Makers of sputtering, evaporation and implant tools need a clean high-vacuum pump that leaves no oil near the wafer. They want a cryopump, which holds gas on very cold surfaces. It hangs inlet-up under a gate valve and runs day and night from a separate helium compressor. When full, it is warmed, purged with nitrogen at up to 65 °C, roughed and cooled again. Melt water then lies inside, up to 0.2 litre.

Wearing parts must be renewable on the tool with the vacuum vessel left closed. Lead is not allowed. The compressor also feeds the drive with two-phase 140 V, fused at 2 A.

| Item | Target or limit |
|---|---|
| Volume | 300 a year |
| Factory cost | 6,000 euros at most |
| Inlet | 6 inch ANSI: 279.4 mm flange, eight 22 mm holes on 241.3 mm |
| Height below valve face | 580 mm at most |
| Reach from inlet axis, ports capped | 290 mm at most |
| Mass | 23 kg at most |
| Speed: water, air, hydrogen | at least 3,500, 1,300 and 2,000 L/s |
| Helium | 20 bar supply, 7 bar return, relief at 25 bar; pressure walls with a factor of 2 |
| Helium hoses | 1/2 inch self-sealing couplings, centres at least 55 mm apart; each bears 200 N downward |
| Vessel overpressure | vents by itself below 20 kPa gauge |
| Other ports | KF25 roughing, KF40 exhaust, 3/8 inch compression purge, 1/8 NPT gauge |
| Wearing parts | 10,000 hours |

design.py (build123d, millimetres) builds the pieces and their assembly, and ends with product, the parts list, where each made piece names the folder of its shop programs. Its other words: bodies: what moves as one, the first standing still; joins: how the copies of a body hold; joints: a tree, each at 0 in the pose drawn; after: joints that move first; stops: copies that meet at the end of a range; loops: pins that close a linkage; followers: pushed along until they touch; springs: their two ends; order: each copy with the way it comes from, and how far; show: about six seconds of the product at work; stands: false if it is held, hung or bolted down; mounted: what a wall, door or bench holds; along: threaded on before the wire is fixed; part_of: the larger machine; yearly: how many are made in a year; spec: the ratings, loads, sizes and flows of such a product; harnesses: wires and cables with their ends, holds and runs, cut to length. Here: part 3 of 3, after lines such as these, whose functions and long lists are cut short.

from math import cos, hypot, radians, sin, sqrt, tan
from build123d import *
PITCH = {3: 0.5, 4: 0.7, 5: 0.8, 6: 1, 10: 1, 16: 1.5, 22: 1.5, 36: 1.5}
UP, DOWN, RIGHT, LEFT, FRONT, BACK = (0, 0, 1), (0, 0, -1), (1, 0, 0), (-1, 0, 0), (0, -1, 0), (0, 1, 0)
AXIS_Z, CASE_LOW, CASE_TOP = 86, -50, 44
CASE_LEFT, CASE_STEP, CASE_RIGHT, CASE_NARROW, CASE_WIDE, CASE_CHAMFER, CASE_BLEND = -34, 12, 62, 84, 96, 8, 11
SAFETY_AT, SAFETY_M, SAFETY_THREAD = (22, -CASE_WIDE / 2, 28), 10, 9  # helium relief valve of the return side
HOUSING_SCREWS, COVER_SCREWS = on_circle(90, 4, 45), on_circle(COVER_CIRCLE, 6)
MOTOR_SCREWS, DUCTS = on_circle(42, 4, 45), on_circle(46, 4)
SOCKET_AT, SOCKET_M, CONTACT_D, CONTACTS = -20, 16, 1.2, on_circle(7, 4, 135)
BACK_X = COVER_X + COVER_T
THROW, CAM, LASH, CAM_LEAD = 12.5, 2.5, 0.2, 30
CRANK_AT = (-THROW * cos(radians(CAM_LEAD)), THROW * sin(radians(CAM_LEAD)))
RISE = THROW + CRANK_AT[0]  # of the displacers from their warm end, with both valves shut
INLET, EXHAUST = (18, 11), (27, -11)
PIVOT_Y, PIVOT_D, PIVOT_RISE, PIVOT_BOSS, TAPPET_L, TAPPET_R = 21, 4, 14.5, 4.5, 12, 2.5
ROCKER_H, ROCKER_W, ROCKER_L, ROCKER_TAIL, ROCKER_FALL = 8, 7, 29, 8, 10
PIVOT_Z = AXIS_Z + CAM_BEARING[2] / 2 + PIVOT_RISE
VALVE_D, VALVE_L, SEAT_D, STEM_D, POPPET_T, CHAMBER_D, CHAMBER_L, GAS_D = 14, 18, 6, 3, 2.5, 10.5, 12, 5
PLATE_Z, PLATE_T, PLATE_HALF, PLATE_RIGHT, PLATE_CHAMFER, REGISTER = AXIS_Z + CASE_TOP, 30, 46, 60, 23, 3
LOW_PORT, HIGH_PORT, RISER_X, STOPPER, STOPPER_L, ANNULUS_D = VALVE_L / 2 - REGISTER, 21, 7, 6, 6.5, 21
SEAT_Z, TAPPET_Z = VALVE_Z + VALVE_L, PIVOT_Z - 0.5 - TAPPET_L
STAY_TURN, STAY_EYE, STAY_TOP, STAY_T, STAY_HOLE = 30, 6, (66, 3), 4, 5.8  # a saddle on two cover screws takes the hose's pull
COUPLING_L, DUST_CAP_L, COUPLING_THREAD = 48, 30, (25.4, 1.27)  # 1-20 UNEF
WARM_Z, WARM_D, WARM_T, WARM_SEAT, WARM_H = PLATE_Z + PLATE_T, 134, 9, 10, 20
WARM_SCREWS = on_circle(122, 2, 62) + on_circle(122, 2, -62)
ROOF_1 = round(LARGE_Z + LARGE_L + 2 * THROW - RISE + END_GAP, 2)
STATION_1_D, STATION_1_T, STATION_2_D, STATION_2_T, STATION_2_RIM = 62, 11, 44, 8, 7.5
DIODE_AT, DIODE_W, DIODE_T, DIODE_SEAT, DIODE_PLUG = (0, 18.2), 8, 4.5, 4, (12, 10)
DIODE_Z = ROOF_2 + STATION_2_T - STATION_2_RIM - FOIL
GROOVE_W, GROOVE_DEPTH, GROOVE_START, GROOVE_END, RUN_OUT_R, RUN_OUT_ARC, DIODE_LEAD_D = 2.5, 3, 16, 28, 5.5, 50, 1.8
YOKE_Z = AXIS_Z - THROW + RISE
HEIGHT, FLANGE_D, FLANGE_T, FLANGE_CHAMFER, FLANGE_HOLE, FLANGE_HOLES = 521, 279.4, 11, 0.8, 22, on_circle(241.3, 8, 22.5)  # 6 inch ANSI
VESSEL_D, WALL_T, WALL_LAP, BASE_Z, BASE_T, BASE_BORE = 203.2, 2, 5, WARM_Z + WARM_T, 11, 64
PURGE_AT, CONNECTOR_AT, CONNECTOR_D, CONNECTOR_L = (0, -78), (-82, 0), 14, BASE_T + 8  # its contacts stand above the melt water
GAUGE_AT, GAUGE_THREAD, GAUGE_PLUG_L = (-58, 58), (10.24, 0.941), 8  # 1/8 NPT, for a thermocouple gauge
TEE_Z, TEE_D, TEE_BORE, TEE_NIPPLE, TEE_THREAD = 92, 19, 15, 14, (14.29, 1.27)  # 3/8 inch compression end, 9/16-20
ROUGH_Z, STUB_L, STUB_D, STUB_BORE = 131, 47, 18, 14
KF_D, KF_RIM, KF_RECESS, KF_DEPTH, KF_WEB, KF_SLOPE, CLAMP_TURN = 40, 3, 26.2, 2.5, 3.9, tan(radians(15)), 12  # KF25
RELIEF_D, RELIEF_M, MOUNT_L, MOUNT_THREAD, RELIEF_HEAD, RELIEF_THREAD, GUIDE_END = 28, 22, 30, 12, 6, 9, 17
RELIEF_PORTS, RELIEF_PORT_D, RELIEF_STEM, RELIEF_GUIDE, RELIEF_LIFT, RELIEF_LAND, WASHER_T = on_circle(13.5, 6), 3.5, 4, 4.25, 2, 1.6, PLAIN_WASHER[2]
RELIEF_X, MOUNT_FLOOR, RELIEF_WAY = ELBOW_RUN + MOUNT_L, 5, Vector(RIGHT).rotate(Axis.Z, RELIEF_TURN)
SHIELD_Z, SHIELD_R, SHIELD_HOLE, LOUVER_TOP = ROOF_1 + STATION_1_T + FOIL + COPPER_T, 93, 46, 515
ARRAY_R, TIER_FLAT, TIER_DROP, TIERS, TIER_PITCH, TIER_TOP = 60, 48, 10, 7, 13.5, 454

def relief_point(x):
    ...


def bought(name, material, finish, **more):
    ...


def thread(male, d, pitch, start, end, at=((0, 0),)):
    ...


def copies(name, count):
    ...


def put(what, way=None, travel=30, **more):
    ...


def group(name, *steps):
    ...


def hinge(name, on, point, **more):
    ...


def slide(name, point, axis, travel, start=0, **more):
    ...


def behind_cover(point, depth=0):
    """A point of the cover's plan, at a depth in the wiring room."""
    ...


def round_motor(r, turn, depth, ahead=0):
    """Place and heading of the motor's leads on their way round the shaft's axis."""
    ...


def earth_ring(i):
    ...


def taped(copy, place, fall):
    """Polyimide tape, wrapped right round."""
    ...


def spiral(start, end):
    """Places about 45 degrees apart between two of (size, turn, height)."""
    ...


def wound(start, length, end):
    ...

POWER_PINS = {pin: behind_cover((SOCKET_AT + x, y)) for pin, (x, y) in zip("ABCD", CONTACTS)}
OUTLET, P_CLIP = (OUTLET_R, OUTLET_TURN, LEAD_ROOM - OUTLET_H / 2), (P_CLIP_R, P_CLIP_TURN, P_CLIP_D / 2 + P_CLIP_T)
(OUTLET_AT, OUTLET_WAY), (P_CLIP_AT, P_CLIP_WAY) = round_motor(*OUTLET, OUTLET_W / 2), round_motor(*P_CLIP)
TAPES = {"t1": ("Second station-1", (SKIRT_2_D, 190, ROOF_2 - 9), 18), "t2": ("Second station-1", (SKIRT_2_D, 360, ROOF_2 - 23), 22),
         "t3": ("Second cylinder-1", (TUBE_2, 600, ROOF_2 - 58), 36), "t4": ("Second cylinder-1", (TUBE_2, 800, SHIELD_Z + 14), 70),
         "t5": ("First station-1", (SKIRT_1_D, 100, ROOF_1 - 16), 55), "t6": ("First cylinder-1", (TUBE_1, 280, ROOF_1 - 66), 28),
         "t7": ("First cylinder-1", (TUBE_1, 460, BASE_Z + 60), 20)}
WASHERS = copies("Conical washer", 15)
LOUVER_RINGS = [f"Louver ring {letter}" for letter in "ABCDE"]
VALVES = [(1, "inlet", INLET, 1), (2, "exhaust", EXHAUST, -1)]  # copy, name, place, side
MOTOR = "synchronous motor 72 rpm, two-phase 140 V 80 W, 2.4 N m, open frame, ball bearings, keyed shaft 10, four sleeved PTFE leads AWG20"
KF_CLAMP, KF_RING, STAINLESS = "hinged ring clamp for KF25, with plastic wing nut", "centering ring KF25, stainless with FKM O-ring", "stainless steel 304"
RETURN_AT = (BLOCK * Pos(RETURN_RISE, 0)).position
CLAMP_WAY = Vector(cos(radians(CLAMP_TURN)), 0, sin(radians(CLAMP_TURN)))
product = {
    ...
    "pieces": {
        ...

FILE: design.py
        "Stage spring": bought("wave spring washer 10 x 16 x 0.2, for 10 mm shaft, 30 N", "stainless spring steel 301", "stainless", flexible=True),
        "Filter disc": bought("porous sintered bronze filter disc 17 x 2, 120 um", "sintered bronze", "bronze", grams=2.5),
        "Relief screen": bought("wire mesh filter thimble 16 x 50, 100 mesh, with push-on collar", STAINLESS, "stainless", grams=4),
        "Gauge plug": bought("taper plug 1/8 NPT, hexagon socket, with PTFE tape", STAINLESS, "stainless", threads=thread(True, *GAUGE_THREAD, 0, -GAUGE_PLUG_L)),
        **{f"{name} pin": bought(f"slotted spring pin ISO 13337 4 x {length}, light duty", "stainless spring steel 301", "stainless")
           for name, length in (("Long", 40), ("Short", 20))},
        "Conical washer": bought("conical spring washer DIN 6796 M3, 3.2 x 7 x 0.6", "stainless spring steel 301", "stainless"),
        "Earth washer": bought("spring lock washer M4, DIN 127 B, 4.1 x 7.6 x 0.9", "stainless spring steel 301", "stainless"),
        "Earth terminal": bought("bare crimp ring terminal M4, DIN 46234 4-1, 0.5-1 mm2", "copper, tinned", "tinned"),
        "Lead clip": bought("P-clip 3.5 mm, 10 wide, M4, PEEK", "PEEK", "#b9a98c plastic", flexible=True),  # nylon would bring water into the helium
        "Lead clip washer": bought("ISO7089 M4", STAINLESS, "stainless"),
        "Crank clip": {"bought": "DIN6799 5"}, "Tappet nut": {"bought": "ISO4032 M3"},
        "Relief clip": bought("DIN6799 3.2", STAINLESS, "stainless"),
        "Relief washer": bought("ISO7089 M4", STAINLESS, "stainless"),
        "Rivet": bought("RIVET 2.5x2.1", "copper", "copper"),
        "Key": bought("parallel key DIN6885 A 3 x 3 x 32", "steel C45", "steel"),
        "Gallery plug": bought("expander sealing plug 6 x 6.5", STAINLESS, "stainless"),
        "Charcoal": bought("activated charcoal granules, 1,200 m2/g", "charcoal", "black", grams=8),
        "Mesh regenerator": bought("porous stack of copper mesh discs 34.4, 150 mesh", "copper mesh", "copper", grams=250),
        "Shot regenerator": bought("porous bed of bismuth shot 0.25 between felt pads", "bismuth", "dark grey", grams=95),
        "Sight glass": bought("sight glass disc DIN 7080 45 x 10, faces ground to 0.05", "borosilicate glass", "clear"),
        "Glass cushion": bought("fibre washer 45 x 38 x 0.5", "vulcanised fibre", "grey plastic"),
        "Motor": bought(MOTOR, "laminated steel", "blackened steel", grams=1400, threads=thread(False, 4, PITCH[4], 0, 11, MOTOR_SCREWS)),
        "Motor shaft": bought(MOTOR, "steel", "ground steel", grams=100),
        "Power receptacle": bought("hermetic receptacle M16, keyed shell 14, 3 pins and earth, solder cups, 250 V 5 A", STAINLESS, "stainless",
                                   threads=thread(True, SOCKET_M, 1.5, 0, -13)),
        "Diode connector": bought("hermetic weld-in feedthrough, keyed shell 10, 4 pins, key pin on the vacuum side", "stainless steel 304L", "stainless"),
        "Diode plug": bought("in-vacuum push-on connector, keyed, 4 gold-plated crimp sockets for AWG32 to 28, with lead grip", "PEEK", "#b9a98c plastic"),
        "Diode": bought("silicon diode temperature sensor in a tapped copper block, 10 uA, with four phosphor bronze leads AWG32", "copper", "gold",
                        threads=thread(False, 3, PITCH[3], 0, DIODE_T)),
        "Helium relief valve": bought("relief valve M10x1 with seal, 25 bar", "brass", "#55503c paint", threads=thread(True, SAFETY_M, 1, 0, 2 - SAFETY_THREAD)),
        "Helium coupling": bought("self-sealing helium coupling 1/2 inch, male, braze tail", STAINLESS, "stainless", threads=thread(True, *COUPLING_THREAD, 20, COUPLING_L)),
        "Dust cap": bought("dust cap for 1/2 inch helium coupling", "aluminium", "aluminium", threads=thread(False, *COUPLING_THREAD, 3 - DUST_CAP_L, 0)),
        "Purge cap": bought("blanking nut for 3/8 inch compression fitting", STAINLESS, "stainless", threads=thread(False, *TEE_THREAD, 0, 9)),
        "Centring ring": bought(KF_RING, STAINLESS, "stainless"), "Centring ring seal": bought(KF_RING, "rubber FKM", "black rubber"),
        "Blank flange": bought("KF blank flange KF25, stainless", STAINLESS, "stainless"),
        **{half: bought(KF_CLAMP, "aluminium", "aluminium") for half in ("Clamp", "Clamp jaw")}, "Clamp bolt": bought(KF_CLAMP, STAINLESS, "stainless"),
        "Clamp wing nut": bought(KF_CLAMP, "PA6-GF30", "#b8452a plastic"),
    },
    "bodies": {
        "frame": [],
        "crank": ["Motor shaft-1", "Key-1", "Crank-1", "Eccentric-1", "Long set screw-1", "Short set screw-1", "Drive bearing inner-1",
                  "Crank clip-1", *copies("Valve bearing inner", 2)],
        "drive roller": ["Drive bearing outer-1"],
        "displacers": ["Yoke-1", "Displacer cap-1", "Displacer O-ring-1", "First seal-1", "Large displacer-1", "Mesh regenerator-1",
                       "Trunnion-1", *copies("Long pin", 2), "Short pin-1", "Small displacer-1", "Seal expander-1", *copies("Second seal", 2),
                       "Stage spring-1", "Shot regenerator-1", *copies("Filter disc", 2), "Cold plug-1"],
        **{f"{name} roller": [f"Valve bearing outer-{i}"] for i, name, *_ in VALVES},
        **{f"{name} rocker": [f"Rocker-{i}", f"Tappet screw-{i}", f"Tappet nut-{i}", f"Pivot bush-{2 * i - 1}", f"Pivot bush-{2 * i}"] for i, name, *_ in VALVES},
        **{f"{name} valve": [f"Valve stem-{i}"] for i, name, *_ in VALVES},
        "relief": ["Relief poppet-1", "Poppet O-ring-1", "Relief washer-1", "Relief clip-1"],
    },
    "joins": [
        # TIG
        ["Inlet flange-1", "Vessel wall-1", "weld"], ["Roughing stub-1", "Purge tee-1", "weld"], ["Relief mount-1", "Relief elbow-1", "weld"],
        *[[f"{name}-1", "Base plate-1", "weld"] for name in ("Vessel wall", "Purge tee", "Relief elbow", "Diode connector")],
        ["Pipe stay-1", "Supply pipe-1", "weld"],  # tacked in place on the drive, then welded aside
        # vacuum furnace
        ["First cylinder-1", "Warm flange-1", "braze"], ["First cylinder-1", "First station-1", "braze"],
        ["Second cylinder-1", "First station-1", "braze"], ["Second cylinder-1", "Second station-1", "braze"],
        ["Purge tube-1", "Purge tee-1", "braze"], ["Supply pipe-1", "Supply flange-1", "braze"], ["Return pipe-1", "Return block-1", "braze"],
        # silver-brazed by torch
        ["Helium coupling-1", "Supply pipe-1", "solder"], ["Helium coupling-2", "Return pipe-1", "solder"],
        *[[lug, "Shield-1", "solder"] for lug in copies("Shield lug", 4)],  # screwed to a ring jig that rests on the rim
        ["Upper bar-1", "Lower bar-1", "solder"],
        *[[f"{name}-1", bar, "solder"] for name in ("Louver cap", "Louver cone", *LOUVER_RINGS) for bar in ("Lower bar-1", "Upper bar-1")],
        # sprung in, stretched on, clamped
        *[[seal, "Small displacer-1", "snap"] for seal in copies("Second seal", 2)],
        ["Inlet O-ring-1", "Inlet flange-1", "press"],
        ["Clamp-1", "Roughing stub-1", "clamp"], ["Clamp-1", "Blank flange-1", "clamp"],
        # cryogenic epoxy
        *[[f"Charcoal-{i}", f"Tier-{i}", "glue"] for i in range(1, TIERS + 1)], ["Cold plug-1", "Small displacer-1", "glue"],
        ["Displacer cap-1", "Large displacer-1", "glue"],  # screwed in with a thread lock that can be undone
        # pressed
        ["Drive bearing inner-1", "Crank-1", "press"], ["Valve bearing inner-1", "Crank-1", "press"], ["Valve bearing inner-2", "Eccentric-1", "press"],
        ["Long pin-1", "Displacer cap-1", "press"], ["Long pin-2", "Large displacer-1", "press"], ["Short pin-1", "Small displacer-1", "press"],
        *[[pin, "Rocker bracket-1", "press"] for pin in copies("Rocker pin", 2)],
        *[[bush, f"Rocker-{i // 2 + 1}", "press"] for i, bush in enumerate(copies("Pivot bush", 4))],
        ["Yoke guide-1", "Crankcase-1", "press"], ["Relief screen-1", "Relief elbow-1", "press"], ["Diode plug-1", "Diode connector-1", "press"],
        ["Gallery plug-1", "Valve plate-1", "press"],  # expanded by its ball
    ],
    "joints": [
        hinge("crank", "frame", (CASE_RIGHT, 0, AXIS_Z)),
        hinge("drive roller", "crank", (0, -CRANK_AT[1], YOKE_Z)),
        slide("displacers", (0, 0, PLATE_Z), UP, 2 * THROW, -RISE),
        *[hinge(f"{name} roller", "crank", (x, -side * CAM, AXIS_Z)) for _, name, (x, _), side in VALVES],
        *[hinge(f"{name} rocker", "frame", (x, side * PIVOT_Y, PIVOT_Z), axis=(-side, 0, 0), range=[-ROCKER_FALL, 8]) for _, name, (x, _), side in VALVES],
        *[slide(f"{name} valve", (*place, SEAT_Z), UP, 1.3) for _, name, place, _ in VALVES],
        slide("relief", relief_point(0), RELIEF_WAY, RELIEF_LIFT, holds_by="load"),
    ],
    "loops": [{"between": ["displacers", "drive roller"], "type": "slot", "at": (0, -CRANK_AT[1], YOKE_Z), "axis": RIGHT, "along": BACK}],
    "followers": [
        *[{"joint": f"{name} rocker", "between": [f"Rocker-{i}", f"Valve bearing outer-{i}"], "toward": -1} for i, name, *_ in VALVES],
        *[{"joint": f"{name} valve", "between": [f"Valve stem-{i}", f"Tappet screw-{i}"], "toward": -1} for i, name, *_ in VALVES],
    ],
    "stops": [
        *[{"joint": f"{name} rocker", "at": -ROCKER_FALL, "between": [f"Rocker-{i}", "Rocker bracket-1"]} for i, name, *_ in VALVES],
        *[{"joint": f"{name} valve", "at": 0, "between": [f"Valve stem-{i}", f"Valve body-{i}"]} for i, name, *_ in VALVES],
        {"joint": "relief", "at": 0, "between": ["Relief poppet-1", "Relief cap-1"]},
        {"joint": "relief", "at": RELIEF_LIFT, "between": ["Relief washer-1", "Relief cap-1"]},
    ],
    "springs": [
        *[{"copy": f"Valve spring-{i}", "from": [f"{name} valve", (*place, SEAT_Z + POPPET_T)], "to": ["frame", (*place, SEAT_Z + CHAMBER_L)]}
          for i, name, place, _ in VALVES],
        {"copy": "Relief spring-1", "from": ["relief", relief_point(-GUIDE_END - RELIEF_LIFT)], "to": ["frame", relief_point(-RELIEF_THREAD)]},
    ],
    "harnesses": [
        # The supply's earth has a stud of its own on the cover's bare inner face.
        {"name": "Earth link", "after": "Earth screw-1",
         "ends": {"receptacle": {"on": "Power receptacle-1", "by": "solder", "at": POWER_PINS["D"], "out": LEFT, "pins": {"D": POWER_PINS["D"]}},
                  "stud": earth_ring(1)},
         "runs": [["receptacle", 26, behind_cover((SOCKET_AT + 6, 8), 6), "stud"]],
         "wires": [["PE", "receptacle.D", "stud.1", "AWG20 PTFE 600 V green-yellow"]]},
        # Two phases, fused at 2 A in the compressor, and common are soldered under PTFE shrink sleeves and washed free of flux.
        # The loop lets the cover stand open for that, and lies clear of bore and return port when it is shut. The earth lead is the longest.
        {"name": "Motor leads", "after": "Housing screw-4",
         "ends": {"motor": {"on": "Motor-1", "by": "lead", "at": OUTLET_AT, "out": OUTLET_WAY},
                  "receptacle": {"on": "Power receptacle-1", "by": "solder", "at": behind_cover((SOCKET_AT, 0)), "out": LEFT,
                                 "pins": {pin: POWER_PINS[pin] for pin in "ABC"}},
                  "stud": earth_ring(2)},
         "holds": {"clip": {"by": "Lead clip-1", "at": P_CLIP_AT, "along": P_CLIP_WAY, "after": "Lead clip screw-1"}},
         "runs": [{"via": ["motor", 105, *[round_motor(*place)[0] for place in spiral(OUTLET, P_CLIP)], "clip"], "cover": "white sleeve"},
                  ["clip", 30, behind_cover((SOCKET_AT, -7), 6), "receptacle"], ["clip", 36, behind_cover((SOCKET_AT + 9, -5), 3), "stud"]],
         "wires": [["phase A", "motor.1", "receptacle.A", "AWG20 PTFE 600 V red", 0.4], ["phase B", "motor.2", "receptacle.B", "AWG20 PTFE 600 V black", 0.4],
                   ["common", "motor.3", "receptacle.C", "AWG20 PTFE 600 V white", 0.6], ["PE", "motor.4", "stud.1", "AWG20 PTFE 600 V green-yellow"]]},
        # Current and sense pairs in one twisted quad. Open turns round both cylinders take up their shrinkage; cryogenic varnish in the groove
        # and half a turn on the second station lead the wires' heat off before it reaches the diode.
        {"name": "Diode lead", "after": "Diode plug-1",
         "ends": {"diode": {"on": "Diode-1", "by": "lead", "at": (-DIODE_W / 2, DIODE_AT[1], DIODE_Z - DIODE_T / 2), "out": LEFT},
                  "plug": {"on": "Diode connector-1", "drawn": "Diode plug-1", "by": "push-on socket 4", "mm2": 0.08, "amps": 1, "keyed": "key pin",
                           "at": (*CONNECTOR_AT, BASE_Z + CONNECTOR_L + DIODE_PLUG[1]), "out": UP}},
         "holds": {**{name: taped(*tape) for name, tape in TAPES.items()},
                   "groove": {"by": "glue", "on": "First station-1", "along": BACK,
                              "at": (0, SHIELD_HOLE / 2 + 2, ROOF_1 + STATION_1_T - GROOVE_DEPTH + DIODE_LEAD_D / 2)}},
         "runs": [{"via": ["diode", 28, "t1"], "cover": "twisted"}, wound("t1", 44, "t2"), wound("t2", 69, "t3"), wound("t3", 65, "t4"),
                  {"via": ["t4", 26, "groove", 34, "t5"], "cover": "twisted"}, wound("t5", 99, "t6"), wound("t6", 85, "t7"),
                  {"via": ["t7", 100, "plug"], "cover": "twisted"}],
         "wires": [[net, f"diode.{i + 1}", f"plug.{i + 1}", f"AWG32 PTFE {colour}", amps]
                   for i, (net, colour, amps) in enumerate((("I+", "red", 1e-5), ("V+", "yellow", 0), ("I-", "black", 1e-5), ("V-", "blue", 0)))]},
    ],
    "order": [
        group("finger", put("Warm flange-1"), put("First cylinder-1", UP), put("First station-1", UP), put("Second cylinder-1", UP), put("Second station-1", UP, 40)),
        group("tee", put("Purge tee-1"), put("Purge tube-1", UP, 100), put("Roughing stub-1", FRONT)),
        group("vessel", put("Base plate-1"), put("Diode connector-1", DOWN), put("Relief elbow-1", DOWN, 100), put("Relief mount-1", RELIEF_WAY, 60),
              put("@tee", DOWN, 210), put("Vessel wall-1", UP, 200), put("Inlet flange-1", UP)),
        group("supply", put("Supply flange-1"), put("Supply pipe-1", RIGHT), put("Pipe stay-1", Vector(DOWN).rotate(Axis.X, STAY_TURN)), put("Helium coupling-1", RIGHT), put("Pipe O-ring-1", LEFT)),
        group("return", put("Return block-1"), put("Return pipe-1", RIGHT), put("Helium coupling-2", RIGHT), put("Plug O-ring-3", LEFT)),
        group("shield", put("Shield-1"), put(copies("Shield lug", 4), UP, 40)),
        group("louver", put("Lower bar-1"), put("Upper bar-1", UP), put("Louver cone-1", DOWN), *[put(f"{name}-1", UP) for name in ("Louver cap", *LOUVER_RINGS)]),
        *[group(f"tier {i}", put(f"Tier-{i}"), put(f"Charcoal-{i}", DOWN)) for i in range(1, TIERS + 1)],
        group("array", put("Array carrier-1"), *[step for i in range(1, TIERS + 1) for step in (
            put(f"@tier {i}", DOWN, 110), put(f"Rivet-{2 * i - 1}", path=[(-12, 0, 0), (0, 0, -110)]), put(f"Rivet-{2 * i}", path=[(12, 0, 0), (0, 0, -110)]))]),
        group("second stage", put("Small displacer-1"), put("Filter disc-1", UP, 100), put("Shot regenerator-1", UP, 100), put("Filter disc-2", UP),
              put("Cold plug-1", UP), put("Seal expander-1", in_place="opened"),  # the plug squeezes the bed's felt pads, which keep it packed
              put("Second seal-2", DOWN, 40), put("Second seal-1", UP, 110), put("Trunnion-1", DOWN), put("Short pin-1", BACK)),
        group("cap", put("Displacer cap-1"), put("Displacer O-ring-1", UP), put("First seal-1", UP)),
        group("displacers", put("Large displacer-1"), put("Mesh regenerator-1", DOWN, 110), put("@cap", DOWN), put("Stage spring-1", UP),
              put("@second stage", UP), put("Long pin-2", RIGHT, 50)),
        group("eccentric", put("Eccentric-1"), put(["Valve bearing inner-2", "Valve bearing outer-2"], LEFT)),
        group("crank", put("Crank-1"), put(["Valve bearing inner-1", "Valve bearing outer-1"], RIGHT),
              put(["Drive bearing inner-1", "Drive bearing outer-1"], LEFT), put("Crank clip-1", DOWN)),
        group("motor", put("Motor housing-1"), put(["Motor-1", "Motor shaft-1"], RIGHT, 150), put(copies("Motor screw", 4), LEFT, 80), put("Key-1", UP, 70),
              put("@eccentric", LEFT, 40), put("@crank", LEFT), put(["Long set screw-1", "Short set screw-1"], UP, 70), put("Housing O-ring-1", LEFT, 70)),
        group("inlet", put("Valve body-1"), put("Valve O-ring-1", UP), put(["Mouth O-ring-1", "Stem O-ring-1"], DOWN), put("Valve stem-1", UP, 40), put("Valve spring-1", UP)),
        group("exhaust", put("Valve body-2"), put("Valve O-ring-2", UP), put("Valve stem-2", UP, 40), put("Valve spring-2", UP)),
        *[group(f"rocker {i}", put(f"Rocker-{i}"), put(f"Pivot bush-{2 * i - 1}", RIGHT), put(f"Pivot bush-{2 * i}", LEFT),
                put(f"Tappet screw-{i}", DOWN), put(f"Tappet nut-{i}", UP)) for i in (1, 2)],
        group("rockers", put("Rocker bracket-1"), put("@rocker 1", DOWN), put("@rocker 2", DOWN), put(copies("Rocker pin", 2), RIGHT, 40)),
        group("valve plate", put("Valve plate-1"), put("Gallery plug-1", RIGHT), put("Rod O-ring-1", DOWN), put("Rod seal-1", DOWN), put("Bush-2", DOWN),
              put("@inlet", DOWN, 40), put("@exhaust", DOWN, 50), put("@rockers", DOWN), put(copies("Bracket screw", 3), DOWN, 40), put("Spigot O-ring-1", UP)),

        group("drive", put("Crankcase-1"), put("Yoke guide-1", UP, 100), put("Bush-1", DOWN, 50), put("Plug O-ring-1", DOWN), put("Guide plug-1", DOWN, 40),
              put("Yoke-1", UP, 130), put("@motor", RIGHT, 80),
              *[put(f"Housing screw-{i + 1}", path=[(20, 0, 0), (0, -y, x)]) for i, (x, y) in enumerate(HOUSING_SCREWS)],
              # the cover is wired while it stands open beside the housing
              group("cover", put("Motor cover-1"), put("Cover O-ring-1", LEFT), put("Plug O-ring-2", RIGHT), put("Power receptacle-1", RIGHT),
                    *[put(f"Earth {name}-{i}", LEFT) for i in (1, 2) for name in ("terminal", "washer", "screw")],
                    put("Lead clip-1", LEFT), put("Lead clip washer-1", LEFT), put("Lead clip screw-1", LEFT)),
              put("@cover", RIGHT), put(copies("Cover screw", 4), RIGHT, 40),
              put("Case O-ring-1", UP, 60), put("@valve plate", UP, 90), put(copies("Case screw", 4), UP, 70),
              put("Glass O-ring-1", LEFT), put("Sight glass-1", LEFT), put("Glass cushion-1", LEFT), put("Sight ring-1", LEFT), put(copies("Sight screw", 4), LEFT),
              put("@supply", path=[(5, 0, 0), (0, 0, 60)]), put(copies("Supply screw", 2), path=[(20, 0, 0), (0, 0, 50)]), put(copies("Stay screw", 2), RIGHT, 130),
              put("@return", RIGHT), put(copies("Return screw", 2), RIGHT, 120), put("Helium relief valve-1", FRONT), put("Helium relief valve-2", BACK),
              put("@displacers", UP), put("Long pin-1", LEFT, 70)),
        put("@finger"), put("Base O-ring-1", UP, 310), put("@vessel", UP, 400), put(copies("Base screw", len(WARM_SCREWS)), DOWN, 100),
        put("Relief screen-1", UP, 300), put("Gauge plug-1", DOWN, 100),
        *[put(name, path=[(0, 0, -2), (0, 20, 0), (0, 0, 90)]) for name in ("Diode foil-1", "Diode-1")], put(WASHERS[14], UP, 70), put("Diode screw-1", UP, 70),
        put("Diode plug-1", UP, 350),
        put("Shield foil-1", UP, 190), put("@shield", UP, 190), put(WASHERS[:6], UP, 190), put(copies("Shield screw", 6), UP, 190),
        put("Array foil-1", UP, 60), put("@array", UP, 170), put("Array foil-2", UP, 60), put("Array cap-1", UP, 70),
        put(WASHERS[6:10], UP, 60), put(copies("Array screw", 4), UP, 60),
        put(copies("Louver foil", 4), UP, 40), put("@louver", UP, 40), put(WASHERS[10:14], UP, 40), put(copies("Louver screw", 4), UP, 40), put("Inlet O-ring-1", UP),
        group("poppet", put("Relief poppet-1"), put("Poppet O-ring-1", -RELIEF_WAY, 40)),
        group("relief valve", put("Relief cap-1"), put("@poppet", RELIEF_WAY), put("Relief spring-1", -RELIEF_WAY), put("Relief washer-1", -RELIEF_WAY),
              put("Relief clip-1", DOWN)),
        put("Mount O-ring-1", RELIEF_WAY, 80), put("@relief valve", RELIEF_WAY, 100),
        put("@drive", DOWN, 360), put(copies("Head screw", 4), DOWN, 180),
        put(["Centring ring-1", "Centring ring seal-1"], FRONT), put("Blank flange-1", FRONT),
        put("Clamp-1", -CLAMP_WAY), put("Clamp jaw-1", CLAMP_WAY), put("Clamp bolt-1", -CLAMP_WAY, 40), put("Clamp wing nut-1", CLAMP_WAY),  # it swings shut on its hinge
        put("Purge cap-1", DOWN, 100), put(copies("Dust cap", 2), RIGHT, 80),
    ],
    "show": [{"move": {"crank": 1440}, "seconds": 4.5, "steady": True}, {"move": {"relief": RELIEF_LIFT}, "seconds": 0.8}, {"move": {"relief": 0}, "seconds": 0.7}],
    "spec": {
        "size": [None, FLANGE_D, HEIGHT], "grams": 20400, "rpm": 72, "volts": 140, "watts": 80, "bar": 20, "mbar": 1e-8, "bake_c": 65,
        "vacuum": ["Vessel wall-1", "Inlet flange-1", "Base plate-1"], "meets": ["water vapour", "N2", "O2", "Ar", "H2", "He"],
        "wetted": ["Shield-1", "Array cap-1", "Tier-1", "Charcoal-1", "Purge tee-1", "Relief poppet-1"],
        "mates": [["Inlet flange-1", "PCD 241.3"], ["Roughing stub-1", "KF25 flange", (0, PURGE_AT[1] - STUB_L, ROUGH_Z), FRONT],
                  ["Relief mount-1", "KF40 flange", relief_point(KF_DEPTH), RELIEF_WAY], ["Base plate-1", "1/8 NPT"]],
        "work": [{"drive": "crank", "by": "motor", "out": "displacers", "travel": 2 * THROW, "newtons": 150, "rated": 2400}],
        "loads": [*[{"in": f"{name}-1", "bar": 25} for name in ("First cylinder", "Second cylinder", "Crankcase", "Motor housing", "Supply pipe")],
                  *[{"on": coupling, "newtons": 200, "way": DOWN} for coupling in copies("Helium coupling", 2)]],
        "flows": [
            {"of": "helium", "bar": 20, "in": (PLATE_RIGHT + 20, INLET[1], PLATE_Z + HIGH_PORT), "out": (RISER_X, INLET[1], WARM_Z),
             "open": {"inlet valve": 1}, "shut": {"inlet valve": 0}},
            {"of": "helium", "bar": 20, "in": (RISER_X, EXHAUST[1], WARM_Z), "out": (BACK_X + 20, -RETURN_AT.Y, AXIS_Z + RETURN_AT.X),
             "open": {"exhaust valve": 1}, "shut": {"exhaust valve": 0}},
            {"of": "nitrogen", "bar": 0.2, "in": (*PURGE_AT, TEE_Z + 4), "out": relief_point(-MOUNT_L), "bore": 4},
        ],
    },
}
